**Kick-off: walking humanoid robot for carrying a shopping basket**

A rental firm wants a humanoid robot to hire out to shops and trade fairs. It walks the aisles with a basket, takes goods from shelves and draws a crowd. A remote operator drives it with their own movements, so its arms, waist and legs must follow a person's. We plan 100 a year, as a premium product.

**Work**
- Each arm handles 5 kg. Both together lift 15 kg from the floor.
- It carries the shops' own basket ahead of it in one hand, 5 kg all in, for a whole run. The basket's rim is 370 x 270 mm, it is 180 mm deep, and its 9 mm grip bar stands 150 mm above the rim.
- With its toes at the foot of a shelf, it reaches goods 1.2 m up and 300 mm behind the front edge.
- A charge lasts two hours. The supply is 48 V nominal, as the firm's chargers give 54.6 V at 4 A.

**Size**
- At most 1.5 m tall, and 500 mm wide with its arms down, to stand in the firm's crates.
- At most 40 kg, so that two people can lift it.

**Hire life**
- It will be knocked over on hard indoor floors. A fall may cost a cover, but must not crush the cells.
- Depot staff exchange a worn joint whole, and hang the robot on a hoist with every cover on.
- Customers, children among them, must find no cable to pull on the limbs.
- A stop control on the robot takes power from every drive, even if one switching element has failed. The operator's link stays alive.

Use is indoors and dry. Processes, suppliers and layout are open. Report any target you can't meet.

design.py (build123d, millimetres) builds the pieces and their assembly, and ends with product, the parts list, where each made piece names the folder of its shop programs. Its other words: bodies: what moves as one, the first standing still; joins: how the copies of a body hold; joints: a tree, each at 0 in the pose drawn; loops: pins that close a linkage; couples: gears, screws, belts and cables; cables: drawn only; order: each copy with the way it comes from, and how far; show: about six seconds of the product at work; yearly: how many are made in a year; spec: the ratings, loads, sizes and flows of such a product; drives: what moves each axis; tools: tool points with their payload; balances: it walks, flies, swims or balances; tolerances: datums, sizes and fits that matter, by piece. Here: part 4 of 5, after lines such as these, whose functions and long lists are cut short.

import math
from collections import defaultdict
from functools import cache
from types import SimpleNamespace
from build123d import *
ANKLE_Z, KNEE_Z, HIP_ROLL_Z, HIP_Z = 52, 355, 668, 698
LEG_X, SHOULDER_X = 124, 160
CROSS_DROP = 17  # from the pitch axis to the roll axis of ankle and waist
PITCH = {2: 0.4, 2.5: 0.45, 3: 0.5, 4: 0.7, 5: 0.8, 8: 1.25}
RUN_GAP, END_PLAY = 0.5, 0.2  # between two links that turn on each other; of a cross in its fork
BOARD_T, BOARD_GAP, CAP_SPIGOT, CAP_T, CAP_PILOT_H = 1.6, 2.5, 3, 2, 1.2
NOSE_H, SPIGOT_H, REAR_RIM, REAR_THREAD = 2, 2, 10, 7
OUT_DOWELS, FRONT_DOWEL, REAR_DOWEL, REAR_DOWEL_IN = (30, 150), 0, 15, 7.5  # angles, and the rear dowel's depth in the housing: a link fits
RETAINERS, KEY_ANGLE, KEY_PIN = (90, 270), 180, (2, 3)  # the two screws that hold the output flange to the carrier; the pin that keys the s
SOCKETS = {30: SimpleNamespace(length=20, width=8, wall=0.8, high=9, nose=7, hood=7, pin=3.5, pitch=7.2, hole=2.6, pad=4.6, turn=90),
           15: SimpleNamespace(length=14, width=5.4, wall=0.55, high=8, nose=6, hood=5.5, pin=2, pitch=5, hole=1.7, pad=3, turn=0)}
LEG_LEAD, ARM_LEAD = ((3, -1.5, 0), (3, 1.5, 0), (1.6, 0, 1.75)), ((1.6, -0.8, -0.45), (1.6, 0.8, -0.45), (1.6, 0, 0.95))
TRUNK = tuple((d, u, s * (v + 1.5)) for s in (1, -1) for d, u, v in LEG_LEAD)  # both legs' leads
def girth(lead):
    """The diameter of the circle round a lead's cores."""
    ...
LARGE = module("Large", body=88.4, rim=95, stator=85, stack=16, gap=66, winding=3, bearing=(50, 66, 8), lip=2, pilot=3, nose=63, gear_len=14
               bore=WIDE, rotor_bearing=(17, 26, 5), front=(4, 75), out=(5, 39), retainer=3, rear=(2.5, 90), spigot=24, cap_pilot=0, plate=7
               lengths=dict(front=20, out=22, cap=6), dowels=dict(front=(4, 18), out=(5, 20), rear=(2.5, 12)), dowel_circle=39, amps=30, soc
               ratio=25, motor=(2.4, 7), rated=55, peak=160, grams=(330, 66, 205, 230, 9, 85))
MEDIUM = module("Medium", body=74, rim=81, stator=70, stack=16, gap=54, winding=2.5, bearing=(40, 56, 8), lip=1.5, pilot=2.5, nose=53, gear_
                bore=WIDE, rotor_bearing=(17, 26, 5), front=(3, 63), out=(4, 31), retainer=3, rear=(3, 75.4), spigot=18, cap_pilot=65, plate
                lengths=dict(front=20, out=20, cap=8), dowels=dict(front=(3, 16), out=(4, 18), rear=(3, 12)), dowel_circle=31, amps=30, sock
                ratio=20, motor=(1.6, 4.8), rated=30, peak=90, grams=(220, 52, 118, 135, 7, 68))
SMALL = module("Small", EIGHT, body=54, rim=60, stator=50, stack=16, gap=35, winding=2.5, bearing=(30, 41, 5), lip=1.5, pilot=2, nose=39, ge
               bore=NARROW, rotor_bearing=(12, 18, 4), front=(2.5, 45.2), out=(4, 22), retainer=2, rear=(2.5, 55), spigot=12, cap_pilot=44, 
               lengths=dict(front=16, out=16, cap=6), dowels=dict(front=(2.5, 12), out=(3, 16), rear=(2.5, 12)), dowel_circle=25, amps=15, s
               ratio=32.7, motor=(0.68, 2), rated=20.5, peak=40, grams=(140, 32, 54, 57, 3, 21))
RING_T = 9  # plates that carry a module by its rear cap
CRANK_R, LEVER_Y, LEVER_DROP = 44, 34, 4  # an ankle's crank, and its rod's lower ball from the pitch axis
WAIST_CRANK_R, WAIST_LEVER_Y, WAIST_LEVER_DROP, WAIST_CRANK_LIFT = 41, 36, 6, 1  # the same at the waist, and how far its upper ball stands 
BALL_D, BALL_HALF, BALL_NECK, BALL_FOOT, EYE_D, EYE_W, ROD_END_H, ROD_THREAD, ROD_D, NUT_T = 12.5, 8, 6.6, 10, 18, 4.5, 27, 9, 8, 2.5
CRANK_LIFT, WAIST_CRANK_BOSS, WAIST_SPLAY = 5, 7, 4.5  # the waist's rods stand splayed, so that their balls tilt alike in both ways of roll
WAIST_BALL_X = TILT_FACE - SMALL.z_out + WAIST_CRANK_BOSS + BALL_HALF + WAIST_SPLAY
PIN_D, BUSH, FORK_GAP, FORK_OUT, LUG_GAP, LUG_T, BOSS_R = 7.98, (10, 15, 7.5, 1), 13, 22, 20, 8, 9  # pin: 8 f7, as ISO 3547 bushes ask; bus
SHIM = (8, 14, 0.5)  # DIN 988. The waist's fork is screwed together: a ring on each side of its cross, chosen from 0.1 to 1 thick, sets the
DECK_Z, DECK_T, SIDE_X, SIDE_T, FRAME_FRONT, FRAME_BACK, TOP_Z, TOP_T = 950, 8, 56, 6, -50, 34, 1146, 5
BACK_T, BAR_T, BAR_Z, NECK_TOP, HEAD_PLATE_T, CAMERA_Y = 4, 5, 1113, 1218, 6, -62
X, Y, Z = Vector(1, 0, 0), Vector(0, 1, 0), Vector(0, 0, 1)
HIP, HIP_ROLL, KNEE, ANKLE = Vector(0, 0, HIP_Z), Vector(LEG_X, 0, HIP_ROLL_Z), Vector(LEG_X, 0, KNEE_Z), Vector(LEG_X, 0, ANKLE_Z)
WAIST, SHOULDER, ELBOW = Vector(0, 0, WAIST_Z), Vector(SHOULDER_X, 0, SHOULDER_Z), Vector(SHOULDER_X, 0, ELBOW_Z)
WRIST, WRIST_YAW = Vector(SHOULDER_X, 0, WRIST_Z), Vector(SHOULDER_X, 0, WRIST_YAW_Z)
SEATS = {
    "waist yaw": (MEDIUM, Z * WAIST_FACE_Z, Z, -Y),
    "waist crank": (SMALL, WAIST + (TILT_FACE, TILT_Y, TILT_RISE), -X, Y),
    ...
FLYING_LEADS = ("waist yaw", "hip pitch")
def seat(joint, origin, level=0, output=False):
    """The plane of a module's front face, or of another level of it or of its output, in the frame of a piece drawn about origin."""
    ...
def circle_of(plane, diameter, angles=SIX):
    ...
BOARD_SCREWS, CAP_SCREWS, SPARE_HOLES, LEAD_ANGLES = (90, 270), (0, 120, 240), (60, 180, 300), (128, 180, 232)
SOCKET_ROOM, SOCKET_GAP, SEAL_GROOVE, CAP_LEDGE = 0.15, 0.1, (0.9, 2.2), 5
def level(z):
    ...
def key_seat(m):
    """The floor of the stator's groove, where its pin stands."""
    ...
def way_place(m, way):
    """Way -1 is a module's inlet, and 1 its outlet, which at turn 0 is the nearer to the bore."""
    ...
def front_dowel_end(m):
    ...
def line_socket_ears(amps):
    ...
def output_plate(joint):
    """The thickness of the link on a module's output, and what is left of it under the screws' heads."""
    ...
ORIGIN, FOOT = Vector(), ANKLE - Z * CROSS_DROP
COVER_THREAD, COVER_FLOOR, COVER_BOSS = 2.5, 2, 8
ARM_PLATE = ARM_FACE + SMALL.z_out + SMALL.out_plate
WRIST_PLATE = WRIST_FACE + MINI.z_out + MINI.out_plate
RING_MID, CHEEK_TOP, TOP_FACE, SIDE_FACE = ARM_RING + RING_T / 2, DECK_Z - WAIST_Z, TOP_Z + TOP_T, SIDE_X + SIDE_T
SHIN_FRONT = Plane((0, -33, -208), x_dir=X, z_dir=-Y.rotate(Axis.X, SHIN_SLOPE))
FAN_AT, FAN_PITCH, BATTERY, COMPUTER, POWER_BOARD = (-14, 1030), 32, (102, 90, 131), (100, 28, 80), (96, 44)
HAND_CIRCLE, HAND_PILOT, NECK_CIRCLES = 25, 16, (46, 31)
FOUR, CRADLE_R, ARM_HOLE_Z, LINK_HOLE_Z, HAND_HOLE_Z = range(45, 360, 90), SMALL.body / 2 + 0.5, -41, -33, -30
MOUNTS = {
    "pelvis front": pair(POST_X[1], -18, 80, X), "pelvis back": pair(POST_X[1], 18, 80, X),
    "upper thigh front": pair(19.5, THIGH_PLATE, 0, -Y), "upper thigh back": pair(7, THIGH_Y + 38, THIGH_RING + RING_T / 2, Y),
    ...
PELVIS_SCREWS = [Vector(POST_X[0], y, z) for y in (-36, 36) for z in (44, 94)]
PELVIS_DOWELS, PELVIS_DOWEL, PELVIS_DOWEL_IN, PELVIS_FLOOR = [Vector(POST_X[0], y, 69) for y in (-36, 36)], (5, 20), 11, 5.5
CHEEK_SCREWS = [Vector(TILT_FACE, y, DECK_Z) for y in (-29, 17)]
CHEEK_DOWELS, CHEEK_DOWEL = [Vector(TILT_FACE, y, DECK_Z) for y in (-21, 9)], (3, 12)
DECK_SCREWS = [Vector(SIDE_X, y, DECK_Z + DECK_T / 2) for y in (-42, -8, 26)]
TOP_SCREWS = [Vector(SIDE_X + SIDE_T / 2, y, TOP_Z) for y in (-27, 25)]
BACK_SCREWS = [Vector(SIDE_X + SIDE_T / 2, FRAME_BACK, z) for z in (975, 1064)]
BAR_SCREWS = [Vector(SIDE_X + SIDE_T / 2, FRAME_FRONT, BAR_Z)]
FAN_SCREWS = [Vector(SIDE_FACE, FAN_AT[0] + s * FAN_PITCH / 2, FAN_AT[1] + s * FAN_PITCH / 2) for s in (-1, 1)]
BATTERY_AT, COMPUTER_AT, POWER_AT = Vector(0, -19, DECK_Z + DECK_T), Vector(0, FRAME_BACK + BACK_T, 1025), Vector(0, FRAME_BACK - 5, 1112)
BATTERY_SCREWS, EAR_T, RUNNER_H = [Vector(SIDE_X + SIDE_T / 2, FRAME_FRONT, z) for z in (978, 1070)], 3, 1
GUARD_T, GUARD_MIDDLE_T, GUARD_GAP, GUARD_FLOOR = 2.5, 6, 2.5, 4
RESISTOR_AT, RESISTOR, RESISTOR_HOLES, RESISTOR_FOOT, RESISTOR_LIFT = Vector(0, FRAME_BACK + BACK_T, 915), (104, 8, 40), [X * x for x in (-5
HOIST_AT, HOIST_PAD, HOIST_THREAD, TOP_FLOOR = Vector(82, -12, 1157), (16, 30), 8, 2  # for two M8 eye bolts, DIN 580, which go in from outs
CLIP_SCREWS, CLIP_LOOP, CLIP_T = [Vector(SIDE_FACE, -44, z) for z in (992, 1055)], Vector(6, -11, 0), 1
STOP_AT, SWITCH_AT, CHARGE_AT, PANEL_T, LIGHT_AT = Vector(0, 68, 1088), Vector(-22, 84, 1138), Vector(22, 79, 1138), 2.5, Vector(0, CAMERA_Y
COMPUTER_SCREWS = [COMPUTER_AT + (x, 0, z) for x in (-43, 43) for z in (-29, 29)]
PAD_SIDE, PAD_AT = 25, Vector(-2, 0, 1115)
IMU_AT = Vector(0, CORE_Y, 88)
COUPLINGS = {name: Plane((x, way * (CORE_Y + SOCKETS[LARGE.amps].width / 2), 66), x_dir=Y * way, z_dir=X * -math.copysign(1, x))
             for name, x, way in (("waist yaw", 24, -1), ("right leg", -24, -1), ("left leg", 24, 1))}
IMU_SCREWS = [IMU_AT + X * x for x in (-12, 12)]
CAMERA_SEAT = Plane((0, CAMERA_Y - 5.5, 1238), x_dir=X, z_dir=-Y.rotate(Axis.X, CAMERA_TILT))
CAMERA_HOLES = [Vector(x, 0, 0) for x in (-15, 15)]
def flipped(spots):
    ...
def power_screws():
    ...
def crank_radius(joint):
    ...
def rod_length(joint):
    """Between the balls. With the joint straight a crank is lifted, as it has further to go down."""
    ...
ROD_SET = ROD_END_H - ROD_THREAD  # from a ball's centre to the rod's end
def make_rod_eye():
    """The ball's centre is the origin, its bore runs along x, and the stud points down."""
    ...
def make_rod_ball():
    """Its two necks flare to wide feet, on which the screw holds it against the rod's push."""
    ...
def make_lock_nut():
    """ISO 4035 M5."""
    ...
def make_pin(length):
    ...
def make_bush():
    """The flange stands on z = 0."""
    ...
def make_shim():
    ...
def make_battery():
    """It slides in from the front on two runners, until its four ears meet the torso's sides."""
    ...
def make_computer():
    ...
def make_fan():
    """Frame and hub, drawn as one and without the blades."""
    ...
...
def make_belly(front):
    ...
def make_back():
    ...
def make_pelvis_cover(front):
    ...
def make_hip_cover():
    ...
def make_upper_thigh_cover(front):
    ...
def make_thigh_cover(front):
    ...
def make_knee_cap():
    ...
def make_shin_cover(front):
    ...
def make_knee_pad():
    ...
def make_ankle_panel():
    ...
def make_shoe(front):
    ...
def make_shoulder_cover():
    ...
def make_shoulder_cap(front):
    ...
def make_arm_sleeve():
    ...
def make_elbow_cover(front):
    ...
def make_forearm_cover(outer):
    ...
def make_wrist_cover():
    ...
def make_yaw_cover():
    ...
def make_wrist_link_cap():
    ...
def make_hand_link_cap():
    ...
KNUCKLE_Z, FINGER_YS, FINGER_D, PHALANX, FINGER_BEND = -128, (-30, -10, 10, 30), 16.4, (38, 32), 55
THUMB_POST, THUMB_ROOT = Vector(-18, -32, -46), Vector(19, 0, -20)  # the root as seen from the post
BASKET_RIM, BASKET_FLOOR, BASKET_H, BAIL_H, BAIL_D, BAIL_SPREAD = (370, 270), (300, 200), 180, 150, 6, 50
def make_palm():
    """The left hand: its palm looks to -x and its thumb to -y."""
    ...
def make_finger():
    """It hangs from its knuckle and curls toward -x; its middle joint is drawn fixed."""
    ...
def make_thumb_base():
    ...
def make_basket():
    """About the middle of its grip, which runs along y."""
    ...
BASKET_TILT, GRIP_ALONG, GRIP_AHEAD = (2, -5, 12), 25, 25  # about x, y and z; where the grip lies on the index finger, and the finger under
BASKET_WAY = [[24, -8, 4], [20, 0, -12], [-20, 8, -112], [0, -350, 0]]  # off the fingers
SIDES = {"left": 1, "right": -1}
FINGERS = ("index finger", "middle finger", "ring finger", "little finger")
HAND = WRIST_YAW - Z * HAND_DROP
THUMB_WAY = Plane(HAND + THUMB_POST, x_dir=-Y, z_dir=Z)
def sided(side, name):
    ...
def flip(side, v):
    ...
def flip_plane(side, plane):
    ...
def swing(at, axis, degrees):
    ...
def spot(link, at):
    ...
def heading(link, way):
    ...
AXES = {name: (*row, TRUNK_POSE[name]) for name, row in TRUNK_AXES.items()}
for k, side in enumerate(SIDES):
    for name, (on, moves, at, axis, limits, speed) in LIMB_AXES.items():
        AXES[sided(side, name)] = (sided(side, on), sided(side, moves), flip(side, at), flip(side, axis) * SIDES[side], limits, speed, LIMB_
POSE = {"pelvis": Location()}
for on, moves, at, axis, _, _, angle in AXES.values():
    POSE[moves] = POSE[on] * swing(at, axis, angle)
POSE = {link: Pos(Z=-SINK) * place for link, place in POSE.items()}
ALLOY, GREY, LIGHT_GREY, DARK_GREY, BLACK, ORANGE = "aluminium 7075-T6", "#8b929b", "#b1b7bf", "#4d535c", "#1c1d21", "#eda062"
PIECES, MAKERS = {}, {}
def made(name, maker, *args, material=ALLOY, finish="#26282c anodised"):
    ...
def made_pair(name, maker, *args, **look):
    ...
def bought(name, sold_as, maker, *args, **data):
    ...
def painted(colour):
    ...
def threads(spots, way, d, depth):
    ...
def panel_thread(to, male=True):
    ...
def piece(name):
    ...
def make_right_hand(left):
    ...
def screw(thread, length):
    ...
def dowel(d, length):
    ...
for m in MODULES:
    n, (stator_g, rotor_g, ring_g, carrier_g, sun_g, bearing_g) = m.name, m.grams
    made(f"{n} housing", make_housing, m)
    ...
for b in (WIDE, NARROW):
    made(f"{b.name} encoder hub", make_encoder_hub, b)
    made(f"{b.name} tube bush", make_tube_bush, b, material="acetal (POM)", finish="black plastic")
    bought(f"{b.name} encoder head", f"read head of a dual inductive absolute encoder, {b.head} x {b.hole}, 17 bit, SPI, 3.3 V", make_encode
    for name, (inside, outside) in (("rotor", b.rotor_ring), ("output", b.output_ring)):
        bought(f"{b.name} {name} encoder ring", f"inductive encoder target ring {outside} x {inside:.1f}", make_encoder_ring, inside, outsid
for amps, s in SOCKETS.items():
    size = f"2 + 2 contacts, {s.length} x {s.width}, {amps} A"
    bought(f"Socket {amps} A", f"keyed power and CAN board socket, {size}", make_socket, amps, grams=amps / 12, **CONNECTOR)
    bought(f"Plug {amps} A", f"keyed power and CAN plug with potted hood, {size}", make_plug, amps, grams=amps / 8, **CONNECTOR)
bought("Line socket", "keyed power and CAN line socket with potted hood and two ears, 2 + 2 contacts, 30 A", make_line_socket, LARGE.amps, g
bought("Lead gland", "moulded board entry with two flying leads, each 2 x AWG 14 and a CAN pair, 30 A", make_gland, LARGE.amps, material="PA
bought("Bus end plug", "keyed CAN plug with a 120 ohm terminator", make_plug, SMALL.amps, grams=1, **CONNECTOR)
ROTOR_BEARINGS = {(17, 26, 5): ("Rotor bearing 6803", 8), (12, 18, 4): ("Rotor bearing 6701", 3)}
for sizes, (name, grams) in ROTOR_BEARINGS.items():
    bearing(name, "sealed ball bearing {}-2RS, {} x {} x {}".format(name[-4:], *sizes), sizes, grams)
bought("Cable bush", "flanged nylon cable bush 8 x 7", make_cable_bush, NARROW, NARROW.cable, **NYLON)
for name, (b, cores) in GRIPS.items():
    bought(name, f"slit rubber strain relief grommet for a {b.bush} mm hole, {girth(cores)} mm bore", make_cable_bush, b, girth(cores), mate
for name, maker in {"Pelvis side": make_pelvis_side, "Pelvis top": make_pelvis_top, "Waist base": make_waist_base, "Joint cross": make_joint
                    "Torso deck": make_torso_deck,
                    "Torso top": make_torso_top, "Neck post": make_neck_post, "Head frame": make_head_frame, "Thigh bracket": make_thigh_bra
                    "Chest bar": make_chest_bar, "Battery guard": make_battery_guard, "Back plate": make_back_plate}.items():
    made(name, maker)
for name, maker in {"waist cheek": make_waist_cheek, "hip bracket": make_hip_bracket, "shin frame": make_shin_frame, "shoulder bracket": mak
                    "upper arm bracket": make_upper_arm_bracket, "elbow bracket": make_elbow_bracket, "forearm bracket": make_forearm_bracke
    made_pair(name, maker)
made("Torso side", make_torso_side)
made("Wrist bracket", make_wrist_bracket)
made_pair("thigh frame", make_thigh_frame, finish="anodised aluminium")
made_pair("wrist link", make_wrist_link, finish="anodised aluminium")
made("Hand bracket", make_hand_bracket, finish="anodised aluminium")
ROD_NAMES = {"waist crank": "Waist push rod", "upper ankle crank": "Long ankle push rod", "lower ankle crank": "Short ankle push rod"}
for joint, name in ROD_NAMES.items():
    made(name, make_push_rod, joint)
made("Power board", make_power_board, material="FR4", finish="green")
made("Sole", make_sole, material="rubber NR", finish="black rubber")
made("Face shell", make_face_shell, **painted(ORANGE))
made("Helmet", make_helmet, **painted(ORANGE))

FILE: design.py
made("Helmet seam", make_helmet_seam, **painted(BLACK))
made("Brow", make_brow, **painted(BLACK))
made("Visor frame", make_visor_frame, **painted(BLACK))
made("Visor window", make_visor_pane, material="acrylic", finish="#41525e plastic")
made("Light strip", make_light_strip, material="resin", finish="#d98cf5 plastic")
made("Neck sleeve", make_neck_sleeve, **painted(BLACK))
made("Breastplate", make_breastplate, **painted(ORANGE))
made("Back cover", make_back, **painted(ORANGE))
made_pair("flank panel", make_flank, **painted(ORANGE))
for end, front in (("front", True), ("back", False)):
    made(f"Belly {end} cover", make_belly, front, **painted(BLACK))
    made(f"Pelvis {end} cover", make_pelvis_cover, front, **painted(ORANGE))
    made(f"Upper thigh {end} cover", make_upper_thigh_cover, front, **painted(GREY))
    made("Shoe toe" if front else "Shoe heel", make_shoe, front, **painted(ORANGE))
    made_pair(f"thigh {end} cover", make_thigh_cover, front, **painted(GREY))
    made_pair(f"shin {end} cover", make_shin_cover, front, **painted(LIGHT_GREY))
    made_pair(f"shoulder {end} cap", make_shoulder_cap, front, **painted(ORANGE))
    made_pair(f"elbow {end} cover", make_elbow_cover, front, **painted(BLACK))
made("Knee pad", make_knee_pad, **painted(BLACK))
made("Ankle panel", make_ankle_panel, **painted(LIGHT_GREY))
made("Hand link cap", make_hand_link_cap, **painted(LIGHT_GREY))
made("Wrist cover", make_wrist_cover, **painted(DARK_GREY))
for name, (maker, colour) in {"hip cover": (make_hip_cover, BLACK), "knee cap": (make_knee_cap, GREY), "shoulder cover": (make_shoulder_cover, BLACK), "arm sleeve": (make_arm_sleeve, BLACK),
                              "wrist yaw cover": (make_yaw_cover, LIGHT_GREY), "wrist link cap": (make_wrist_link_cap, GREY)}.items():
    made_pair(name, maker, **painted(colour))
made_pair("forearm outer cover", make_forearm_cover, True, **painted(DARK_GREY))
made_pair("forearm inner cover", make_forearm_cover, False, **painted("#33363c"))

ROD_END = "high-misalignment rod end M5, male, bore 5, tilt 37 deg, 4.2 kN"
bought("Rod end eye", ROD_END, make_rod_eye, material="steel", finish="zinc steel", grams=8, threads=[{"male": True, "d": 5, "pitch": PITCH[5], "from": [0, 0, -ROD_END_H], "to": [0, 0, -EYE_D / 2 - 3]}])
bought("Rod end ball", ROD_END, make_rod_ball, material="bearing steel", finish="chrome", grams=6)
bought("Lock nut", "ISO4035 M5", make_lock_nut)
PITCH_PIN, ROLL_PIN = 40, 60
bought("Pitch pin", f"hardened and ground pin 8 f7 x {PITCH_PIN}", make_pin, PITCH_PIN, material="hardened steel", finish="steel", grams=17)
bought("Roll pin", f"hardened and ground pin 8 f7 x {ROLL_PIN}", make_pin, ROLL_PIN, material="hardened steel", finish="steel", grams=22)
bought("Cross bush", "flanged composite bush 8 x 10 x 7.5, PTFE lined", make_bush, material="bronze", finish="bronze", grams=2.5)
bought("Shim ring", "shim ring DIN 988, {} x {} x {}, chosen at assembly from 0.1 to 1 thick".format(*SHIM), make_shim, material="steel", finish="steel", grams=0.4)
bought("Battery", "lithium-ion battery 13S2P, 48 V 10 Ah, power cells for 45 A and 100 A peak, with protection board, thermistor, 60 A slow fuse, switch input and charge port", make_battery,
       material="21700 cells in a lined aluminium case", finish="#26282c anodised", grams=2500)
bought("Computer", "embedded computer with GPU, radio and five CAN FD ports, 12 V 25 W, with heat sink", make_computer, material="aluminium", finish="#26282c anodised", grams=330,
       threads=threads([p - COMPUTER_AT for p in COMPUTER_SCREWS], Y, 3, 7))
bought("Fan", "fan 40 x 10, 12 V 1 W", make_fan, material="PBT", finish="black plastic", grams=14)
bought("Thermal pad", "self-adhesive thermal pad 25 x 25 x 6, 6 W/mK", make_thermal_pad, material="silicone", finish="grey rubber", grams=10)
for name, length in (("Board spacer", FRAME_BACK - POWER_AT.Y), ("Resistor spacer", RESISTOR_LIFT)):
    bought(name, f"aluminium spacer 3.2 x 6 x {length:g}", make_spacer, length, material="aluminium", finish="aluminium", grams=length / 16)
bought("Inertial unit", "inertial measurement unit, 6 axes, CAN FD, 48 V 0.3 W", make_imu, material="aluminium", finish="red anodised aluminium", grams=8)
bought("Brake resistor", "flat wirewound braking resistor in an aluminium case, 1.8 ohm 100 W, 2 kW for 1 s, with NC thermal switch 100 C", make_brake_resistor,
       material="aluminium", finish="aluminium", grams=80)
bought("Stereo camera", "wide-angle stereo camera 60 x 20 x 16, 120 x 90 deg, USB-C, 5 V 1.5 W", make_camera, material="aluminium", finish="dark grey", grams=35, threads=threads(CAMERA_HOLES, Z, 3, 6))
bought("Stop button", "emergency stop button 16 mm, 30 mm head, twist release, 2 NC", make_stop_button, material="PA6", finish="red plastic", grams=16, threads=panel_thread(-9.5))
bought("Power switch", "panel push button 16 mm, latching, flush, 3 A", make_power_switch, material="stainless steel 304", finish="stainless steel", grams=16, threads=panel_thread(-15))
bought("Charge socket", "GX aviation connector, 16 mm panel socket, 3 pins, 125 V, 7 A", make_charge_socket, material="zinc alloy, nickel plated", finish="nickel", grams=12, threads=panel_thread(11.5))
bought("Panel nut", "panel nut M16 x 1", make_panel_nut, material="brass", finish="nickel", grams=2.4, threads=panel_thread(3, male=False))
CLIPS = {"left": ("Cable clip", girth(TRUNK)), "right": ("Thin cable clip", girth(ARM_LEAD))}
for name, d in CLIPS.values():
    bought(name, f"nylon cable clip {d} mm, for M3", make_cable_clip, d, material="PA66", finish="black plastic", grams=0.5)
bought("Face insert", "INSERT M3x4", make_insert)
bought("Light module", "RGB LED module, self-adhesive, 12 V 0.7 W", make_light, material="PC", finish="white plastic", grams=4)
HAND_UNIT = dict(material="aluminium, polymer and rubber", finish="#202126 rubber")
DEXTEROUS = "five-finger dexterous hand, six servo actuators with encoders, CAN FD, 48 V 25 W"
bought("Left palm", DEXTEROUS, make_palm, grams=410, threads=threads(circle_of(Plane.XY, HAND_CIRCLE), -Z, 3, 6), **HAND_UNIT)
bought("Right palm", DEXTEROUS, make_right_hand, "Left palm", grams=410, threads=threads(circle_of(Plane.XY, HAND_CIRCLE), -Z, 3, 6), **HAND_UNIT)
bought("Finger", DEXTEROUS, make_finger, grams=24, **HAND_UNIT)
bought("Thumb", DEXTEROUS, make_finger, grams=24, **HAND_UNIT)
bought("Thumb base", DEXTEROUS, make_thumb_base, grams=15, **HAND_UNIT)
bought("Shopping basket", "shopping basket 370 x 270", make_basket, material="PP", finish="#3f464d plastic", grams=600, prop=True)

# ================================================================ putting it together
PLACES, BODIES = defaultdict(list), {link: [] for link in POSE}
JOINS, JOINTS, LOOPS, COUPLES, MOTORS, NAMED = [], [], [], [], {}, {}


def put(kind, link, place):
    """One more copy of a piece on a link, placed as if the robot stood upright. Gives the copy's name."""
    PLACES[kind].append(POSE[link] * (place.location if isinstance(place, Plane) else place))
    name = f"{kind}-{len(PLACES[kind])}"
    BODIES.setdefault(link, []).append(name)
    return name


def step(order, copies, link=None, way=None, travel=60):
    copies = [copies] if isinstance(copies, str) else list(copies)
    order.append({"put": copies, **({"from": [round(v, 5) for v in heading(link, way)], "travel": travel} if order and any("put" in s for s in order) else {})})
    return copies[0]


def aside(order, name, steps, link, way, travel=60):
    order.append({"group": name, "steps": steps})
    step(order, "@" + name, link, way, travel)


def screws(order, link, spots, way, thread, length):
    """Screws that come from way, with their heads' faces at the spots."""
    step(order, [put(screw(thread, length), link, Plane(at, z_dir=way)) for at in spots], link, way, length + 6)


def frame(order, kind, side, link, origin, way, travel=40, turn=0):
    kind = kind if kind in PIECES else f"{side.capitalize()} {kind}"
    link = sided(side, link)
    return step(order, put(kind, link, Pos(flip(side, origin)) * Rot(Z=turn if side == "right" else 0)), link, flip(side, way), travel)


def cover_screws(order, side, link, origin, mounts, thread=COVER_THREAD):
    """Into a frame, by the name of the mounts, or through a module's cap."""
    length = 6 if isinstance(mounts, str) else 8
    by_way = defaultdict(list)
    for at, out in MOUNTS[mounts] if isinstance(mounts, str) else mounts:
        by_way[tuple(flip(side, out))].append(flip(side, origin + at + out * COVER_FLOOR))
    for out, spots in by_way.items():
        screws(order, sided(side, link), spots, Vector(out), thread, length)


def cover(order, kind, side, link, origin, way, mounts, travel=70, thread=COVER_THREAD, turn=0):
    name = frame(order, kind, side, link, origin, way, travel, turn)
    cover_screws(order, side, link, origin, mounts, thread)
    return name


def plate_bush(order, side, link, plate, at, way):
    link, at, way = sided(side, link), flip(side, at), flip(side, way)
    JOINS.append([step(order, put("Cable bush", link, Plane(at, z_dir=way)), link, way, 15), plate, "glue"])


def hinge(name, on, moves, at, axis, **more):
    JOINTS.append({"name": name, "type": "hinge", "on": on, "moves": moves, "at": list(spot(on, at)), "axis": list(heading(on, axis)), **more})


# On the right side these joints' links are mirror images, and the outputs stand half a turn on, with their dowels in the links' holes.
MIRRORED_OUTPUTS = ("hip pitch", "hip yaw", "knee", "shoulder pitch", "shoulder roll", "shoulder yaw", "elbow", "wrist roll", "wrist pitch")


def face_of(side, joint, z=0, output=False):
    """The two hip pitch modules stand back to back: the right one is turned round, so that their leads leave on opposite sides."""
    face = flip_plane(side, seat(joint, ORIGIN, z, output))
    turned_round = side == "right" and (joint in MIRRORED_OUTPUTS if output else joint == "hip pitch")
    return Plane(face.origin, x_dir=-face.x_dir, z_dir=face.z_dir) if turned_round else face


def dowels(order, link, spots, way, size, host, join="press"):
    """Dowels that go in from way, with their inner ends at the spots."""
    pins = [put(dowel(*size), link, Plane(at, z_dir=way)) for at in spots]
    step(order, pins, link, way, size[1] + 4)
    JOINS.extend([pin, host, join] for pin in pins)


BUS_ENDS = (("left", "lower ankle crank"), ("right", "lower ankle crank"), ("left", "waist crank"))  # the outlets of a branch's last module
# What holds the lead in each output flange, if not an arm lead's grip. A lead through a crank's module has both ends on one link, and runs free.
MOUTHS = {"waist yaw": "Trunk grip", **dict.fromkeys(("hip pitch", "hip roll", "hip yaw"), "Leg lead grip"), **dict.fromkeys(("knee", "shoulder pitch"), "Thin lead grip"),
          **dict.fromkeys(ROD_NAMES, "Cable bush")}

def joint_module(order, side, joint, cap_screws=CAP_SCREWS, rear_floor=None, rear_length=None):
    """Builds a module aside and screws it to its link: by its nose, or with rear_floor through its cap. Its dowels are slip fits, bonded, as the walls beside them are thin."""
    m, name, face = SEATS[joint][0], sided(side, joint), face_of(side, joint)
    fixed, output, _, axis = AXES[name][:4]
    n, b, way, rotor, steps, tube_steps, hub_steps, target_steps, cap_steps = m.name, m.bore.name, face.z_dir, name + " rotor", [], [], [], [], []
    POSE[rotor] = POSE[fixed]
    out_face = face_of(side, joint, output=True)
    at = lambda kind, link, z=0: put(kind, link, (out_face if link == output else face).location * Pos(Z=z))
    back = lambda copies, into=steps: step(into, copies, fixed, -way, m.length + 12)
    housing = back(at(f"{n} housing", fixed))
    back([at(f"{n} output bearing outer ring", fixed, m.z_gear), at(f"{n} output bearing inner ring", output, m.z_gear)])
    gears = [at(f"{n} ring gear", fixed), at(f"{n} planet carrier", output), at(f"{n} sun gear", rotor)]
    back(gears)
    flange = step(tube_steps, at(f"{n} output flange", output))
    tube = step(tube_steps, at(f"{n} cable tube", output), fixed, -way, 20)
    lip = step(tube_steps, at(MOUTHS.get(joint, "Arm lead grip"), output, m.z_out + SPIGOT_H), fixed, way, 10)
    aside(steps, name + " output", tube_steps, fixed, way, m.length + 12)
    dowels(steps, output, circle_of(out_face.offset((m.z_out + m.z_carrier - m.dowels["out"][1]) / 2), m.dowel_circle, OUT_DOWELS), way, m.dowels["out"], flange, "glue")
    screws(steps, output, circle_of(out_face.offset(m.z_retainer), m.dowel_circle, RETAINERS), way, m.retainer, 4 * m.retainer)
    dowels(steps, fixed, circle_of(face.offset(front_dowel_end(m)), m.front[1], [FRONT_DOWEL]), way, m.dowels["front"], housing, "glue")
    dowels(steps, fixed, circle_of(face.offset(m.z_rear + REAR_DOWEL_IN), m.rear[1], [REAR_DOWEL]), -way, m.dowels["rear"], housing, "glue")
    small, width = ROTOR_BEARINGS[m.rotor_bearing][0], m.rotor_bearing[2]
    rings = [[at(f"{small} outer ring", fixed, z - width), at(f"{small} inner ring", rotor, z - width)] for z in (m.z_front_bearing, m.z_back_bearing)]
    shield_steps = []
    shield = back(at(f"{n} bearing shield", fixed), shield_steps)
    step(shield_steps, rings[0], fixed, way, 15)
    step(shield_steps, rings[1], fixed, -way, 15)
    aside(steps, name + " shield", shield_steps, fixed, -way, m.length)
    motor = [at(f"{n} motor stator", fixed), at(f"{n} motor rotor", rotor)]
    back(motor[0])
    key = Plane(face.location * key_seat(m).location)
    dowels(steps, fixed, [key.origin], key.z_dir, KEY_PIN, housing, "glue")
    hub = step(hub_steps, at(f"{n} rotor hub", rotor))
    step(hub_steps, motor[1], fixed, way, m.length)
    aside(steps, rotor, hub_steps, fixed, -way, m.length)  # a sleeve in the air gap keeps the magnets off the stator until the hub is in its bearings
    journal = step(target_steps, at(f"{b} encoder hub", output, m.z_hub_end))
    targets = [back(at(f"{b} rotor encoder ring", rotor, m.z_rings)), step(target_steps, at(f"{b} output encoder ring", output, m.z_rings), fixed, -way, 15)]
    aside(steps, name + " encoder hub", target_steps, fixed, -way, 25)
    board = back(at(f"{n} driver board", fixed, m.z_ledge), cap_steps)
    ways = {} if joint in FLYING_LEADS else {k: face.offset(m.z_socket).location * way_place(m, k) for k in (1, -1)}
    sockets = [put(f"Socket {m.amps} A", fixed, place) for place in ways.values()]
    sockets = sockets or [put("Lead gland", fixed, face.offset(m.z_ledge).location * Pos(X=m.socket_r) * Rot(Z=SOCKETS[m.amps].turn))]
    for socket in sockets:
        step(cap_steps, socket, fixed, -way, 15)
    head = step(cap_steps, at(f"{b} encoder head", fixed, m.z_board), fixed, way, 10)
    bush_steps = []
    cap = step(bush_steps, at(f"{n} rear cap", fixed))
    bush = step(bush_steps, at(f"{b} tube bush", fixed, m.z_floor), fixed, way, 10)
    aside(cap_steps, name + " bushed cap", bush_steps, fixed, -way, 20)
    screws(cap_steps, fixed, circle_of(face.offset(m.z_board), m.board_circle, BOARD_SCREWS), way, 2, 6)
    step(cap_steps, at(f"{n} cap seal", fixed, m.z_ledge - sum(SEAL_GROOVE) / 2), fixed, way, 10)
    aside(steps, name + " cap", cap_steps, fixed, -way, 25)
    JOINS.extend([[shield, housing, "press"], [motor[0], housing, "glue"], [motor[1], hub, "glue"], [gears[2], hub, "glue"], [tube, flange, "glue"], [lip, flange, "glue"],
                  [targets[0], hub, "glue"], [journal, tube, "glue"], [targets[1], journal, "glue"], *([part, board, "solder"] for part in (*sockets, head, motor[0])), [bush, cap, "press"],
                  *([outer, shield, "glue"] for outer, _ in rings), *([inner, hub, "glue"] for _, inner in rings)])
    if rear_floor:
        screws(steps, fixed, circle_of(face, m.front[1], m.front_angles), way, m.front[0], m.lengths["front"])
        aside(order, name + " module", steps, fixed, way, 30)
        screws(order, fixed, circle_of(face.offset(-m.length - rear_floor), m.rear[1]), -way, m.rear[0], rear_length)
    else:
        screws(steps, fixed, circle_of(face.offset(-m.length), m.rear[1], cap_screws), -way, m.rear[0], m.lengths["cap"])
        aside(order, name + " module", steps, fixed, -way, 80)
        screws(order, fixed, circle_of(face.offset(m.plate - m.front[0]), m.front[1], m.front_angles), way, m.front[0], m.lengths["front"])
    for (k, place), socket in zip(ways.items(), sockets):
        kind = "Bus end plug" if k == 1 and (side, joint) in BUS_ENDS else f"Plug {m.amps} A"
        JOINS.append([step(order, put(kind, fixed, place), fixed, -way, SOCKETS[m.amps].nose + 2), socket, "press"])
    hinge(rotor, fixed, rotor, face.origin + way * m.z_front_bearing, axis)
    COUPLES.append({"follows": rotor, "drive": name, "ratio": m.ratio, "between": [gears[2], gears[1]], "unit": True})
    MOTORS[name] = (m, motor)


def output_screws(order, side, joint, sunk=True):
    m = SEATS[joint][0]
    face = face_of(side, joint, m.z_out + output_plate(joint)[sunk], output=True)
    screws(order, AXES[sided(side, joint)][1], circle_of(face, m.out[1]), face.z_dir, m.out[0], m.lengths["out"] + (0 if sunk else 5 if m is MEDIUM else 4))


def rod_balls(side, joint):
    """The link under a crank's rod, and the centres of the rod's two balls with the robot upright and the crank level."""
    face = seat(joint, ORIGIN, SMALL.z_out - BALL_HALF - WAIST_CRANK_BOSS * (joint == "waist crank"))
    upper = face.origin + Y * crank_radius(joint)
    base, lower = ("waist", WAIST + (WAIST_BALL_X, WAIST_LEVER_Y, -WAIST_LEVER_DROP)) if joint == "waist crank" else ("foot", (upper.X, LEVER_Y, ANKLE_Z - LEVER_DROP))
    return sided(side, base), flip(side, upper), flip(side, lower)


def crank(order, side, joint, on, **mounting):
    name, face = sided(side, joint), face_of(side, joint, SMALL.z_out)
    base, upper, lower = rod_balls(side, joint)
    low, high = -60, 60
    for _ in range(40):
        angle = (low + high) / 2
        POSE[name] = POSE[on] * swing(face.origin, X, angle)
        low, high = (low, angle) if (spot(name, upper) - spot(base, lower)).length > rod_length(joint) else (angle, high)
    AXES[name] = (on, name, face.origin, X)
    hinge(name, *AXES[name])  # it doesn't turn all round: it swings as far as the joint's range takes its rod
    joint_module(order, side, joint, **mounting)
    step(order, put("Waist crank" if on == "torso" else "Crank", name, face), on, face.z_dir, 20)
    output_screws(order, side, joint)


def push_rod(order, side, joint):
    name, link, length = sided(side, joint), sided(side, ROD_NAMES[joint].lower()), rod_length(joint)
    base, upper, lower = rod_balls(side, joint)
    top, bottom = spot(name, upper), spot(base, lower)
    along = (top - bottom).normalized()
    across = heading(name, X) - along * along.dot(heading(name, X))
    POSE[link], steps = Plane(top, x_dir=across, z_dir=along).location, []
    step(steps, put(ROD_NAMES[joint], link, Pos(Z=ROD_SET - length)))
    for end, way, (on, ball) in ((Location(), Z, (name, upper)), (Pos(Z=-length) * Rot(X=180), -Z, (base, lower))):
        step(steps, put("Lock nut", link, end * Pos(Z=-ROD_SET)), link, way, 10)
        step(steps, [put("Rod end eye", link, end), put("Rod end ball", on, Pos(ball))], link, way, 20)
    aside(order, link, steps, base, Y, 40)
    inward = -face_of(side, joint).z_dir
    screws(order, name, [upper + inward * BALL_HALF], inward, 5, 22)
    outward = X * math.copysign(1, lower.X - (0 if base == "waist" else flip(side, FOOT).X))
    screws(order, base, [lower + outward * BALL_HALF], outward, 5, 22)
    JOINTS.append({"name": link, "type": "ball", "on": name, "moves": link, "at": list(top), "axis": list(along)})
    LOOPS.append({"type": "ball", "between": [link, base], "at": list(bottom), "axis": list(along)})


def cross(order, link, base, lugs, centre):
    """The cross with its four bushes, pinned between the lugs of a foot or of the waist base."""
    steps, low = [], centre - Z * CROSS_DROP
    block = step(steps, put("Joint cross", link, Pos(centre)))
    for at, way, gap in ((centre, X, FORK_GAP), (centre, -X, FORK_GAP), (low, Y, LUG_GAP), (low, -Y, LUG_GAP)):
        JOINS.append([step(steps, put("Cross bush", link, Plane(at + way * (gap - BUSH[3] - END_PLAY / 2), z_dir=way)), link, way, 15), block, "press"])
    aside(order, link, steps, base, Z, 40)
    JOINS.append([step(order, put("Roll pin", base, Plane(low - Y * (LUG_GAP + LUG_T), z_dir=Y)), base, -Y, ROLL_PIN + 5), lugs, "press"])


def pitch_pin(order, link, centre, cheeks, way):
    pin = step(order, put("Pitch pin", link, Plane(centre - X * PITCH_PIN / 2, z_dir=X)), link, way, PITCH_PIN + 10)
    JOINS.extend([pin, cheek, "press"] for cheek in cheeks)


def build_pelvis(order):
    core = frame(order, "Pelvis top", "", "pelvis", HIP, Z)
    joint_module(order, "", "waist yaw")
    for side in SIDES:
        dowels(order, "pelvis", [flip(side, HIP + p - X * PELVIS_DOWEL_IN) for p in PELVIS_DOWELS], flip(side, X), PELVIS_DOWEL, core)
        steps = []
        frame(steps, "Pelvis side", side, "pelvis", HIP, X, turn=180)
        joint_module(steps, side, "hip pitch")
        aside(order, f"{side} pelvis side", steps, "pelvis", flip(side, X), 90)
        screws(order, "pelvis", [flip(side, HIP + p + X * PELVIS_FLOOR) for p in PELVIS_SCREWS], flip(side, X), 5, 16)
    frame(order, "Inertial unit", "", "pelvis", HIP + IMU_AT, Y)
    screws(order, "pelvis", [HIP + p + Y * COVER_FLOOR for p in IMU_SCREWS], Y, COVER_THREAD, 6)
    for mouth in COUPLINGS.values():
        socket = step(order, put("Line socket", "pelvis", Pos(HIP) * mouth.location), "pelvis", mouth.x_dir, 20)
        screws(order, "pelvis", [HIP + mouth.from_local_coords(at + X * COVER_FLOOR) for at in line_socket_ears(LARGE.amps)], mouth.x_dir, COVER_THREAD, 6)
        JOINS.append([step(order, put("Plug 30 A", "pelvis", Pos(HIP) * mouth.location), "pelvis", -mouth.z_dir, 20), socket, "press"])
    cover(order, "Pelvis front cover", "", "pelvis", HIP, -Y, "pelvis front")
    cover(order, "Pelvis back cover", "", "pelvis", HIP, Y, "pelvis back")


def build_leg(order, side):
    link = lambda name: sided(side, name)
    frame(order, "hip bracket", side, "hip", HIP_ROLL, X)
    output_screws(order, side, "hip pitch")
    joint_module(order, side, "hip roll")
    cover(order, "hip cover", side, "hip", HIP_ROLL, Y, spare_holes("hip roll", HIP_ROLL), 90)
    steps = []
    frame(steps, "Thigh bracket", side, "upper thigh", HIP_ROLL, Z)
    joint_module(steps, side, "hip yaw", rear_floor=RING_T, rear_length=16)
    aside(order, link("upper thigh"), steps, link("upper thigh"), -Y, 80)
    output_screws(order, side, "hip roll")
    cover(order, "Upper thigh front cover", side, "upper thigh", HIP_ROLL, -Y, "upper thigh front")
    cover(order, "Upper thigh back cover", side, "upper thigh", HIP_ROLL, Y, "upper thigh back")
    frame(order, "thigh frame", side, "thigh", KNEE, -Z)
    output_screws(order, side, "hip yaw", sunk=False)
    joint_module(order, side, "knee")
    cover(order, "thigh front cover", side, "thigh", KNEE, -Y, "thigh front")
    cover(order, "thigh back cover", side, "thigh", KNEE, Y, "thigh back")
    steps, foot = [], []
    shin = frame(steps, "shin frame", side, "shin", KNEE, X)
    for joint in ("upper ankle crank", "lower ankle crank"):
        crank(steps, side, joint, link("shin"))
    cross(foot, link("ankle cross"), link("foot"), plate := frame(foot, "Foot plate", side, "foot", FOOT, Z), flip(side, ANKLE))
    aside(steps, link("foot"), foot, link("shin"), -Z, 50)
    pitch_pin(steps, link("shin"), flip(side, ANKLE), [shin], flip(side, X))
    for joint in ("lower ankle crank", "upper ankle crank"):
        push_rod(steps, side, joint)
    cover(steps, "Shoe toe", side, "foot", FOOT, -Y, "shoe toe", 110)
    cover(steps, "Shoe heel", side, "foot", FOOT, Y, "shoe heel", 125)
    NAMED[link("sole")] = frame(steps, "Sole", side, "foot", X * LEG_X, -Z)
    JOINS.append([NAMED[link("sole")], plate, "glue"])
    aside(order, link("shin"), steps, link("shin"), flip(side, X), 90)
    output_screws(order, side, "knee")
    front = cover(order, "shin front cover", side, "shin", KNEE, -Y, "shin front")
    cover(order, "shin back cover", side, "shin", KNEE, Y, "shin back")
    cover(order, "knee cap", side, "shin", KNEE, X, "knee cap", 30)
    JOINS.append([frame(order, "Knee pad", side, "shin", KNEE, -Y), front, "glue"])
    panel = flip_plane(side, Plane(KNEE + SHIN_FRONT.origin, x_dir=X * SIDES[side], z_dir=SHIN_FRONT.z_dir))
    step(order, put("Ankle panel", link("shin"), panel), link("shin"), panel.z_dir, 30)
    screws(order, link("shin"), [flip(side, KNEE + at + out * COVER_FLOOR) for at, out in MOUNTS["ankle panel"]], panel.z_dir, COVER_THREAD, 6)


def build_torso(order):
    base = frame(order, "Waist base", "", "waist", WAIST, Z)
    output_screws(order, "", "waist yaw")
    cross(order, "waist cross", "waist", base, WAIST)
    steps, cheeks = [], []
    frame(steps, "Torso deck", "", "torso", ORIGIN, Z)
    for side in SIDES:
        drive = []
        cheeks.append(frame(drive, "waist cheek", side, "torso", WAIST, X))
        crank(drive, side, "waist crank", "torso")
        aside(steps, f"{side} waist drive", drive, "torso", flip(side, X), 90)
        dowels(steps, "torso", [flip(side, p - Z * CHEEK_DOWEL[1] / 2) for p in CHEEK_DOWELS], Z, CHEEK_DOWEL, cheeks[-1])
    screws(steps, "torso", [p + Z * (DECK_T - 5) for p in flipped(CHEEK_SCREWS)], Z, 4, 10)
    aside(order, "belly", steps, "torso", Z, 60)
    step(order, [put("Shim ring", "torso", Plane(WAIST + way * FORK_GAP, z_dir=way)) for way in (X, -X)], "torso", -Y, 40)
    pitch_pin(order, "torso", WAIST, cheeks, X)
    for side in SIDES:
        push_rod(order, side, "waist crank")
    for side in SIDES:
        steps = []
        frame(steps, "Torso side", side, "torso", X * (0 if side == "left" else SIDE_X + SIDE_FACE), X)
        joint_module(steps, side, "shoulder pitch", rear_floor=SIDE_T, rear_length=14)
        step(steps, put("Fan", "torso", flip_plane(side, Plane((SIDE_FACE, *FAN_AT), x_dir=Y, z_dir=X))), "torso", flip(side, X), 30)
        screws(steps, "torso", [flip(side, p + X * 10) for p in FAN_SCREWS], flip(side, X), 3, 14)
        step(steps, [put(CLIPS[side][0], "torso", flip_plane(side, Plane(p, x_dir=X, z_dir=Z * SIDES[side]))) for p in CLIP_SCREWS], "torso", flip(side, X), 30)
        screws(steps, "torso", [flip(side, p + X * 2 * CLIP_T) for p in CLIP_SCREWS], flip(side, X), 3, 8)
        aside(order, f"{side} torso side", steps, "torso", flip(side, X), 60)
        screws(order, "torso", [flip(side, p + X * SIDE_T) for p in DECK_SCREWS], flip(side, X), 4, 12)
    steps = []
    plate = frame(steps, "Back plate", "", "torso", ORIGIN, Y)
    frame(steps, "Computer", "", "torso", COMPUTER_AT, Y)
    screws(steps, "torso", [p - Y * BACK_T for p in COMPUTER_SCREWS], -Y, 3, 8)
    JOINS.append([frame(steps, "Thermal pad", "", "torso", PAD_AT, -Y), plate, "glue"])
    step(steps, [put("Board spacer", "torso", Plane(p, z_dir=-Y)) for p in power_screws()], "torso", -Y, 20)
    step(steps, put("Power board", "torso", Plane(POWER_AT, x_dir=X, z_dir=-Y)), "torso", -Y, 20)
    screws(steps, "torso", [Vector(p.X, POWER_AT.Y - BOARD_T, p.Z) for p in power_screws()], -Y, 3, 10)
    step(steps, [put("Resistor spacer", "torso", Plane(RESISTOR_AT + p, z_dir=Y)) for p in RESISTOR_HOLES], "torso", Y, 20)
    frame(steps, "Brake resistor", "", "torso", RESISTOR_AT + Y * RESISTOR_LIFT, Y)
    screws(steps, "torso", [RESISTOR_AT + p + Y * (RESISTOR_LIFT + RESISTOR_FOOT) for p in RESISTOR_HOLES], Y, 3, 14)
    aside(order, "electronics", steps, "torso", Y, 50)
    screws(order, "torso", [p + Y * BACK_T for p in flipped(BACK_SCREWS)], Y, 3, 8)
    frame(order, "Chest bar", "", "torso", ORIGIN, -Y)
    screws(order, "torso", [p - Y * BAR_T for p in flipped(BAR_SCREWS)], -Y, 3, 10)
    frame(order, "Torso top", "", "torso", ORIGIN, Z)
    screws(order, "torso", [p + Z * TOP_FLOOR for p in flipped(TOP_SCREWS)], Z, 3, 8)
    frame(order, "Neck post", "", "torso", ORIGIN, Z)
    screws(order, "torso", circle_of(level(TOP_FACE + 4), NECK_CIRCLES[0], FOUR), Z, 3, 8)
    cover(order, "Neck sleeve", "", "torso", ORIGIN, Z, "neck", 100)
    head = frame(order, "Head frame", "", "torso", ORIGIN, Z)
    screws(order, "torso", circle_of(level(NECK_TOP + 4), NECK_CIRCLES[1], FOUR), Z, 3, 8)
    JOINS.append([frame(order, "Light module", "", "torso", LIGHT_AT, -Y), head, "glue"])
    step(order, put("Stereo camera", "torso", CAMERA_SEAT), "torso", CAMERA_SEAT.z_dir, 40)
    screws(order, "torso", [CAMERA_SEAT.from_local_coords(p - Z * HEAD_PLATE_T) for p in CAMERA_HOLES], -CAMERA_SEAT.z_dir, 3, 10)
    steps = []
    face = frame(steps, "Face shell", "", "torso", ORIGIN, -Y)
    JOINS.extend([step(steps, put("Face insert", "torso", Plane(at, z_dir=Y)), "torso", Y, 20), face, "press"] for at, _ in MOUNTS["face"])  # knurled and pressed in hot
    inlays = [frame(steps, kind, "", "torso", ORIGIN, -Y, 120) for kind in ("Visor frame", "Light strip")]
    JOINS.append([step(steps, put("Visor window", "torso", PANE_SEAT), "torso", PANE_SEAT.z_dir, 30), inlays[0], "glue"])
    JOINS.extend([inlay, face, "glue"] for inlay in (*inlays, frame(steps, "Brow", "", "torso", ORIGIN, -Y, 120)))
    JOINS.append([frame(steps, "Helmet seam", "", "torso", ORIGIN, Y + Z * 0.02, 120), face, "glue"])
    aside(order, "face", steps, "torso", -Y, 140)
    screws(order, "torso", [at + Y * HEAD_PLATE_T for at, _ in MOUNTS["face"]], Y, 3, 10)
    cover(order, "Helmet", "", "torso", ORIGIN, Y, "helmet", 110)
    for side in SIDES:
        cover(order, "flank panel", side, "torso", ORIGIN, X, "flank")
    steps = []
    frame(steps, "Back cover", "", "torso", ORIGIN, Y)
    for kind, at, way in (("Stop button", STOP_AT, Y), ("Power switch", SWITCH_AT, Y), ("Charge socket", CHARGE_AT - Y * PANEL_T, -Y)):
        step(steps, put(kind, "torso", Plane(at, z_dir=Y)), "torso", way, 110)
        step(steps, put("Panel nut", "torso", Plane(at - way * PANEL_T, z_dir=-way)), "torso", -way, 110)
    aside(order, "back", steps, "torso", Y, 100)
    cover_screws(order, "", "torso", ORIGIN, "back")
    cover(order, "Belly back cover", "", "torso", ORIGIN, Y, "belly back", 100)
    cover_screws(order, "", "torso", ORIGIN, belly_sides(False))
    frame(order, "Battery", "", "torso", BATTERY_AT, -Y, 120)
    frame(order, "Battery guard", "", "torso", ORIGIN, -Y)
    screws(order, "torso", [p - Y * (EAR_T + GUARD_FLOOR) for p in flipped(BATTERY_SCREWS)], -Y, 3, 12)
    cover(order, "Breastplate", "", "torso", ORIGIN, -Y, "breastplate", 100)
    cover_screws(order, "", "torso", ORIGIN, "breastplate feet")
    cover(order, "Belly front cover", "", "torso", ORIGIN, -Y, "belly front", 100)
    cover_screws(order, "", "torso", ORIGIN, belly_sides(True))


def build_arm(order, side):
    link = lambda name: sided(side, name)
    frame(order, "shoulder bracket", side, "shoulder", SHOULDER, X)
    output_screws(order, side, "shoulder pitch")
    joint_module(order, side, "shoulder roll")
    cover(order, "shoulder cover", side, "shoulder", SHOULDER, Y, spare_holes("shoulder roll", SHOULDER))
    aside(order, link("arm"), arm_steps(side), link("upper arm"), -Y, 80)
    output_screws(order, side, "shoulder roll")
    cover(order, "shoulder front cap", side, "upper arm", SHOULDER, -Y, "cap front")
    cover(order, "shoulder back cap", side, "upper arm", SHOULDER, Y, "cap back")


def arm_steps(side):
    """From the upper arm to the hand, on the bench."""
    link, order, steps = lambda name: sided(side, name), [], []
    plate_bush(order, side, "upper arm", frame(order, "upper arm bracket", side, "upper arm", SHOULDER, Z), SHOULDER + (0, -ARM_PLATE, ARM_HOLE_Z), -Y)
    joint_module(order, side, "shoulder yaw", rear_floor=RING_T, rear_length=16)
    cover(order, "arm sleeve", side, "upper arm", SHOULDER, -Z, "sleeve", 80)
    frame(order, "elbow bracket", side, "elbow link", ELBOW, -Z)
    output_screws(order, side, "shoulder yaw", sunk=False)
    joint_module(order, side, "elbow")
    cover(order, "elbow front cover", side, "elbow link", ELBOW, -Y, "elbow front", 50)
    cover(order, "elbow back cover", side, "elbow link", ELBOW, Y, "elbow back", 50)
    plate_bush(steps, side, "forearm", frame(steps, "forearm bracket", side, "forearm", ELBOW, Z), ELBOW + (ARM_PLATE, 0, ARM_HOLE_Z), X)
    joint_module(steps, side, "wrist roll", rear_floor=RING_T, rear_length=16)
    cover(steps, "forearm inner cover", side, "forearm", ELBOW, -X, "forearm inner", 50)
    aside(order, link("forearm"), steps, link("forearm"), flip(side, X), 80)
    output_screws(order, side, "elbow")
    cover(order, "forearm outer cover", side, "forearm", ELBOW, X, "forearm outer", 50)
    frame(order, "Wrist bracket", side, "wrist", WRIST, -Z, turn=180)
    output_screws(order, side, "wrist roll", sunk=False)
    joint_module(order, side, "wrist pitch")
    cover(order, "Wrist cover", side, "wrist", WRIST, -X, spare_holes("wrist pitch", WRIST), 60, 2, 180)
    plate_bush(order, side, "wrist link", frame(order, "wrist link", side, "wrist link", WRIST, X), WRIST + (WRIST_PLATE, 0, LINK_HOLE_Z), X)
    output_screws(order, side, "wrist pitch")
    joint_module(order, side, "wrist yaw")
    cover(order, "wrist yaw cover", side, "wrist link", WRIST, Y, spare_holes("wrist yaw", WRIST), 60, 2)
    cover(order, "wrist link cap", side, "wrist link", WRIST, X, "wrist link cap", 20)
    steps = []
    plate_bush(steps, side, "hand", frame(steps, "Hand bracket", side, "hand", WRIST_YAW, Z), WRIST_YAW + (0, -WRIST_PLATE, HAND_HOLE_Z), -Y)
    knuckle = lambda plane: Plane(flip(side, plane.origin), x_dir=flip(side, plane.x_dir), z_dir=Z)
    hand = {"hand": put(f"{side.capitalize()} palm", link("hand"), Pos(flip(side, HAND))), "thumb base": put("Thumb base", link("thumb base"), knuckle(THUMB_WAY)),
            "thumb": put("Thumb", link("thumb"), knuckle(THUMB_WAY).location * Pos(THUMB_ROOT)),
            **{name + " link": put("Finger", link(name + " link"), knuckle(Plane(HAND + (0, y, KNUCKLE_Z)))) for name, y in zip(FINGERS, FINGER_YS)}}
    NAMED.update({link(name): copy for name, copy in hand.items()})
    step(steps, hand.values(), link("hand"), -Z, 20)
    screws(steps, link("hand"), circle_of(Plane(flip(side, HAND + Z * 4)), HAND_CIRCLE), Z, 3, 8)
    aside(order, link("hand"), steps, link("hand"), -Y, 70)
    output_screws(order, side, "wrist yaw")
    cover(order, "Hand link cap", side, "hand", WRIST_YAW, -Y, "hand link cap", 20)
    return order


def hang_basket(order):
    link, tilt = "right index finger link", Rot(*BASKET_TILT)
    grip = (tilt * Pos(Y)).position
    up = heading(link, Z).cross(grip).normalized()
    up *= math.copysign(1, up.Z)
    at = spot(link, flip("right", HAND + (0, FINGER_YS[0], KNUCKLE_Z - GRIP_ALONG))) + up * (FINGER_D + BAIL_D + 3) / 2
    basket = put("Shopping basket", link, POSE[link].inverse() * Pos(at - grip * GRIP_AHEAD) * tilt)
    order.append({"put": [basket], "path": BASKET_WAY})
    JOINS.append([basket, NAMED[link], "linked"])  # it isn't fast to the hand: its grip hangs on the curled index finger


for name, (on, moves, at, axis, limits, _, angle) in AXES.items():
    hinge(name, on, moves, at, axis, range=[limit - angle for limit in limits])  # the controller's limits; there are no stops
ORDER = []
build_pelvis(ORDER)
for side in SIDES:
    build_leg(ORDER, side)
build_torso(ORDER)
for side in SIDES:
    build_arm(ORDER, side)
hang_basket(ORDER)


def copies(kind):
    return [place * piece(kind) for place in PLACES[kind]]


if __name__ == "__main__":
    assembly = Compound(children=[
        *copies("Pelvis top"),  # Pelvis top
        *copies("Medium housing"),  # Medium housing
        *copies("Medium output bearing outer ring"),  # Medium output bearing outer ring
        *copies("Medium output bearing inner ring"),  # Medium output bearing inner ring
        *copies("Medium ring gear"),  # Medium ring gear
        *copies("Medium planet carrier"),  # Medium planet carrier
        *copies("Medium sun gear"),  # Medium sun gear
        *copies("Medium output flange"),  # Medium output flange
        *copies("Medium cable tube"),  # Medium cable tube
        *copies("Trunk grip"),  # Trunk grip
        *copies("Dowel 4x18"),  # Dowel 4x18
        *copies("Screw M3x12, thread lock"),  # Screw M3x12, thread lock
        *copies("Dowel 3x16"),  # Dowel 3x16
        *copies("Dowel 3x12"),  # Dowel 3x12
        *copies("Rotor bearing 6803 outer ring"),  # Rotor bearing 6803 outer ring
        *copies("Rotor bearing 6803 inner ring"),  # Rotor bearing 6803 inner ring
        *copies("Medium bearing shield"),  # Medium bearing shield
        *copies("Medium motor stator"),  # Medium motor stator
        *copies("Medium motor rotor"),  # Medium motor rotor
        *copies("Dowel 2x3"),  # Dowel 2x3
        *copies("Medium rotor hub"),  # Medium rotor hub
        *copies("Wide encoder hub"),  # Wide encoder hub
        *copies("Wide rotor encoder ring"),  # Wide rotor encoder ring
        *copies("Wide output encoder ring"),  # Wide output encoder ring
        *copies("Medium driver board"),  # Medium driver board
        *copies("Lead gland"),  # Lead gland
        *copies("Wide encoder head"),  # Wide encoder head
        *copies("Medium rear cap"),  # Medium rear cap
        *copies("Wide tube bush"),  # Wide tube bush
        *copies("Screw M2x6, thread lock"),  # Screw M2x6, thread lock
        *copies("Medium cap seal"),  # Medium cap seal
        *copies("Screw M3x8, thread lock"),  # Screw M3x8, thread lock
        *copies("Screw M3x20, thread lock"),  # Screw M3x20, thread lock
        *copies("Dowel 5x20"),  # Dowel 5x20
        *copies("Pelvis side"),  # Pelvis side
        *copies("Large housing"),  # Large housing
        *copies("Large output bearing outer ring"),  # Large output bearing outer ring
        *copies("Large output bearing inner ring"),  # Large output bearing inner ring
        *copies("Large ring gear"),  # Large ring gear
        *copies("Large planet carrier"),  # Large planet carrier
        *copies("Large sun gear"),  # Large sun gear
        *copies("Large output flange"),  # Large output flange
        *copies("Large cable tube"),  # Large cable tube
        *copies("Leg lead grip"),  # Leg lead grip
        *copies("Dowel 2.5x12"),  # Dowel 2.5x12
        *copies("Large bearing shield"),  # Large bearing shield
        *copies("Large motor stator"),  # Large motor stator
        *copies("Large motor rotor"),  # Large motor rotor
        *copies("Large rotor hub"),  # Large rotor hub
        *copies("Large driver board"),  # Large driver board

        *copies("Large rear cap"),  # Large rear cap
        *copies("Large cap seal"),  # Large cap seal
        *copies("Screw M2.5x6, thread lock"),  # Screw M2.5x6, thread lock
        *copies("Screw M4x20, thread lock"),  # Screw M4x20, thread lock
        *copies("Screw M5x16, thread lock"),  # Screw M5x16, thread lock
        *copies("Inertial unit"),  # Inertial unit
        *copies("Line socket"),  # Line socket
        *copies("Plug 30 A"),  # Plug 30 A
        *copies("Pelvis front cover"),  # Pelvis front cover
        *copies("Pelvis back cover"),  # Pelvis back cover
        *copies("Left hip bracket"),  # Left hip bracket
        *copies("Screw M5x22, thread lock"),  # Screw M5x22, thread lock
        *copies("Socket 30 A"),  # Socket 30 A
        *copies("Left hip cover"),  # Left hip cover
        *copies("Screw M2.5x8, thread lock"),  # Screw M2.5x8, thread lock
        *copies("Thigh bracket"),  # Thigh bracket
        *copies("Screw M3x16, thread lock"),  # Screw M3x16, thread lock
        *copies("Upper thigh front cover"),  # Upper thigh front cover
        *copies("Upper thigh back cover"),  # Upper thigh back cover
        *copies("Left thigh frame"),  # Left thigh frame
        *copies("Screw M4x25, thread lock"),  # Screw M4x25, thread lock
        *copies("Thin lead grip"),  # Thin lead grip
        *copies("Left thigh front cover"),  # Left thigh front cover
        *copies("Left thigh back cover"),  # Left thigh back cover
        *copies("Left shin frame"),  # Left shin frame
        *copies("Small housing"),  # Small housing
        *copies("Small output bearing outer ring"),  # Small output bearing outer ring
        *copies("Small output bearing inner ring"),  # Small output bearing inner ring
        *copies("Small ring gear"),  # Small ring gear
        *copies("Small planet carrier"),  # Small planet carrier
        *copies("Small sun gear"),  # Small sun gear
        *copies("Small output flange"),  # Small output flange
        *copies("Small cable tube"),  # Small cable tube
        *copies("Cable bush"),  # Cable bush
        *copies("Screw M2x8, thread lock"),  # Screw M2x8, thread lock
        *copies("Rotor bearing 6701 outer ring"),  # Rotor bearing 6701 outer ring
        *copies("Rotor bearing 6701 inner ring"),  # Rotor bearing 6701 inner ring
        *copies("Small bearing shield"),  # Small bearing shield
        *copies("Small motor stator"),  # Small motor stator
        *copies("Small motor rotor"),  # Small motor rotor
        *copies("Small rotor hub"),  # Small rotor hub
        *copies("Narrow encoder hub"),  # Narrow encoder hub
        *copies("Narrow rotor encoder ring"),  # Narrow rotor encoder ring
        *copies("Narrow output encoder ring"),  # Narrow output encoder ring
        *copies("Small driver board"),  # Small driver board
        *copies("Socket 15 A"),  # Socket 15 A
        *copies("Narrow encoder head"),  # Narrow encoder head
        *copies("Small rear cap"),  # Small rear cap
        *copies("Narrow tube bush"),  # Narrow tube bush
        *copies("Small cap seal"),  # Small cap seal
        *copies("Screw M2.5x16, thread lock"),  # Screw M2.5x16, thread lock
        *copies("Plug 15 A"),  # Plug 15 A
        *copies("Crank"),  # Crank
        *copies("Screw M4x16, thread lock"),  # Screw M4x16, thread lock
        *copies("Bus end plug"),  # Bus end plug
        *copies("Foot plate"),  # Foot plate
        *copies("Joint cross"),  # Joint cross
        *copies("Cross bush"),  # Cross bush
        *copies("Roll pin"),  # Roll pin
        *copies("Pitch pin"),  # Pitch pin
        *copies("Short ankle push rod"),  # Short ankle push rod
        *copies("Lock nut"),  # Lock nut
        *copies("Rod end eye"),  # Rod end eye
        *copies("Rod end ball"),  # Rod end ball
        *copies("Long ankle push rod"),  # Long ankle push rod
        *copies("Shoe toe"),  # Shoe toe
        *copies("Shoe heel"),  # Shoe heel
        *copies("Sole"),  # Sole
        *copies("Left shin front cover"),  # Left shin front cover
        *copies("Left shin back cover"),  # Left shin back cover
        *copies("Left knee cap"),  # Left knee cap
        *copies("Knee pad"),  # Knee pad
        *copies("Ankle panel"),  # Ankle panel
        *copies("Right hip bracket"),  # Right hip bracket
        *copies("Right hip cover"),  # Right hip cover
        *copies("Right thigh frame"),  # Right thigh frame
        *copies("Right thigh front cover"),  # Right thigh front cover
        *copies("Right thigh back cover"),  # Right thigh back cover
        *copies("Right shin frame"),  # Right shin frame
        *copies("Right shin front cover"),  # Right shin front cover
        *copies("Right shin back cover"),  # Right shin back cover
        *copies("Right knee cap"),  # Right knee cap
        *copies("Waist base"),  # Waist base
        *copies("Torso deck"),  # Torso deck
        *copies("Left waist cheek"),  # Left waist cheek
        *copies("Waist crank"),  # Waist crank
        *copies("Right waist cheek"),  # Right waist cheek
        *copies("Screw M4x10, thread lock"),  # Screw M4x10, thread lock
        *copies("Shim ring"),  # Shim ring
        *copies("Waist push rod"),  # Waist push rod
        *copies("Torso side"),  # Torso side
        *copies("Screw M3x14, thread lock"),  # Screw M3x14, thread lock
        *copies("Fan"),  # Fan
        *copies("Cable clip"),  # Cable clip
        *copies("Screw M4x12, thread lock"),  # Screw M4x12, thread lock
        *copies("Thin cable clip"),  # Thin cable clip
        *copies("Back plate"),  # Back plate
        *copies("Computer"),  # Computer
        *copies("Thermal pad"),  # Thermal pad
        *copies("Board spacer"),  # Board spacer
        *copies("Power board"),  # Power board
        *copies("Screw M3x10, thread lock"),  # Screw M3x10, thread lock
        *copies("Resistor spacer"),  # Resistor spacer
        *copies("Brake resistor"),  # Brake resistor
        *copies("Chest bar"),  # Chest bar
        *copies("Torso top"),  # Torso top
        *copies("Neck post"),  # Neck post
        *copies("Neck sleeve"),  # Neck sleeve
        *copies("Head frame"),  # Head frame
        *copies("Light module"),  # Light module
        *copies("Stereo camera"),  # Stereo camera
        *copies("Face shell"),  # Face shell
        *copies("Face insert"),  # Face insert
        *copies("Visor frame"),  # Visor frame
        *copies("Light strip"),  # Light strip
        *copies("Visor window"),  # Visor window
        *copies("Brow"),  # Brow
        *copies("Helmet seam"),  # Helmet seam
        *copies("Helmet"),  # Helmet
        *copies("Left flank panel"),  # Left flank panel
        *copies("Right flank panel"),  # Right flank panel
        *copies("Back cover"),  # Back cover
        *copies("Stop button"),  # Stop button
        *copies("Panel nut"),  # Panel nut
        *copies("Power switch"),  # Power switch
        *copies("Charge socket"),  # Charge socket
        *copies("Belly back cover"),  # Belly back cover
        *copies("Battery"),  # Battery
        *copies("Battery guard"),  # Battery guard
        *copies("Breastplate"),  # Breastplate
        *copies("Belly front cover"),  # Belly front cover
        *copies("Left shoulder bracket"),  # Left shoulder bracket
        *copies("Arm lead grip"),  # Arm lead grip
        *copies("Left shoulder cover"),  # Left shoulder cover
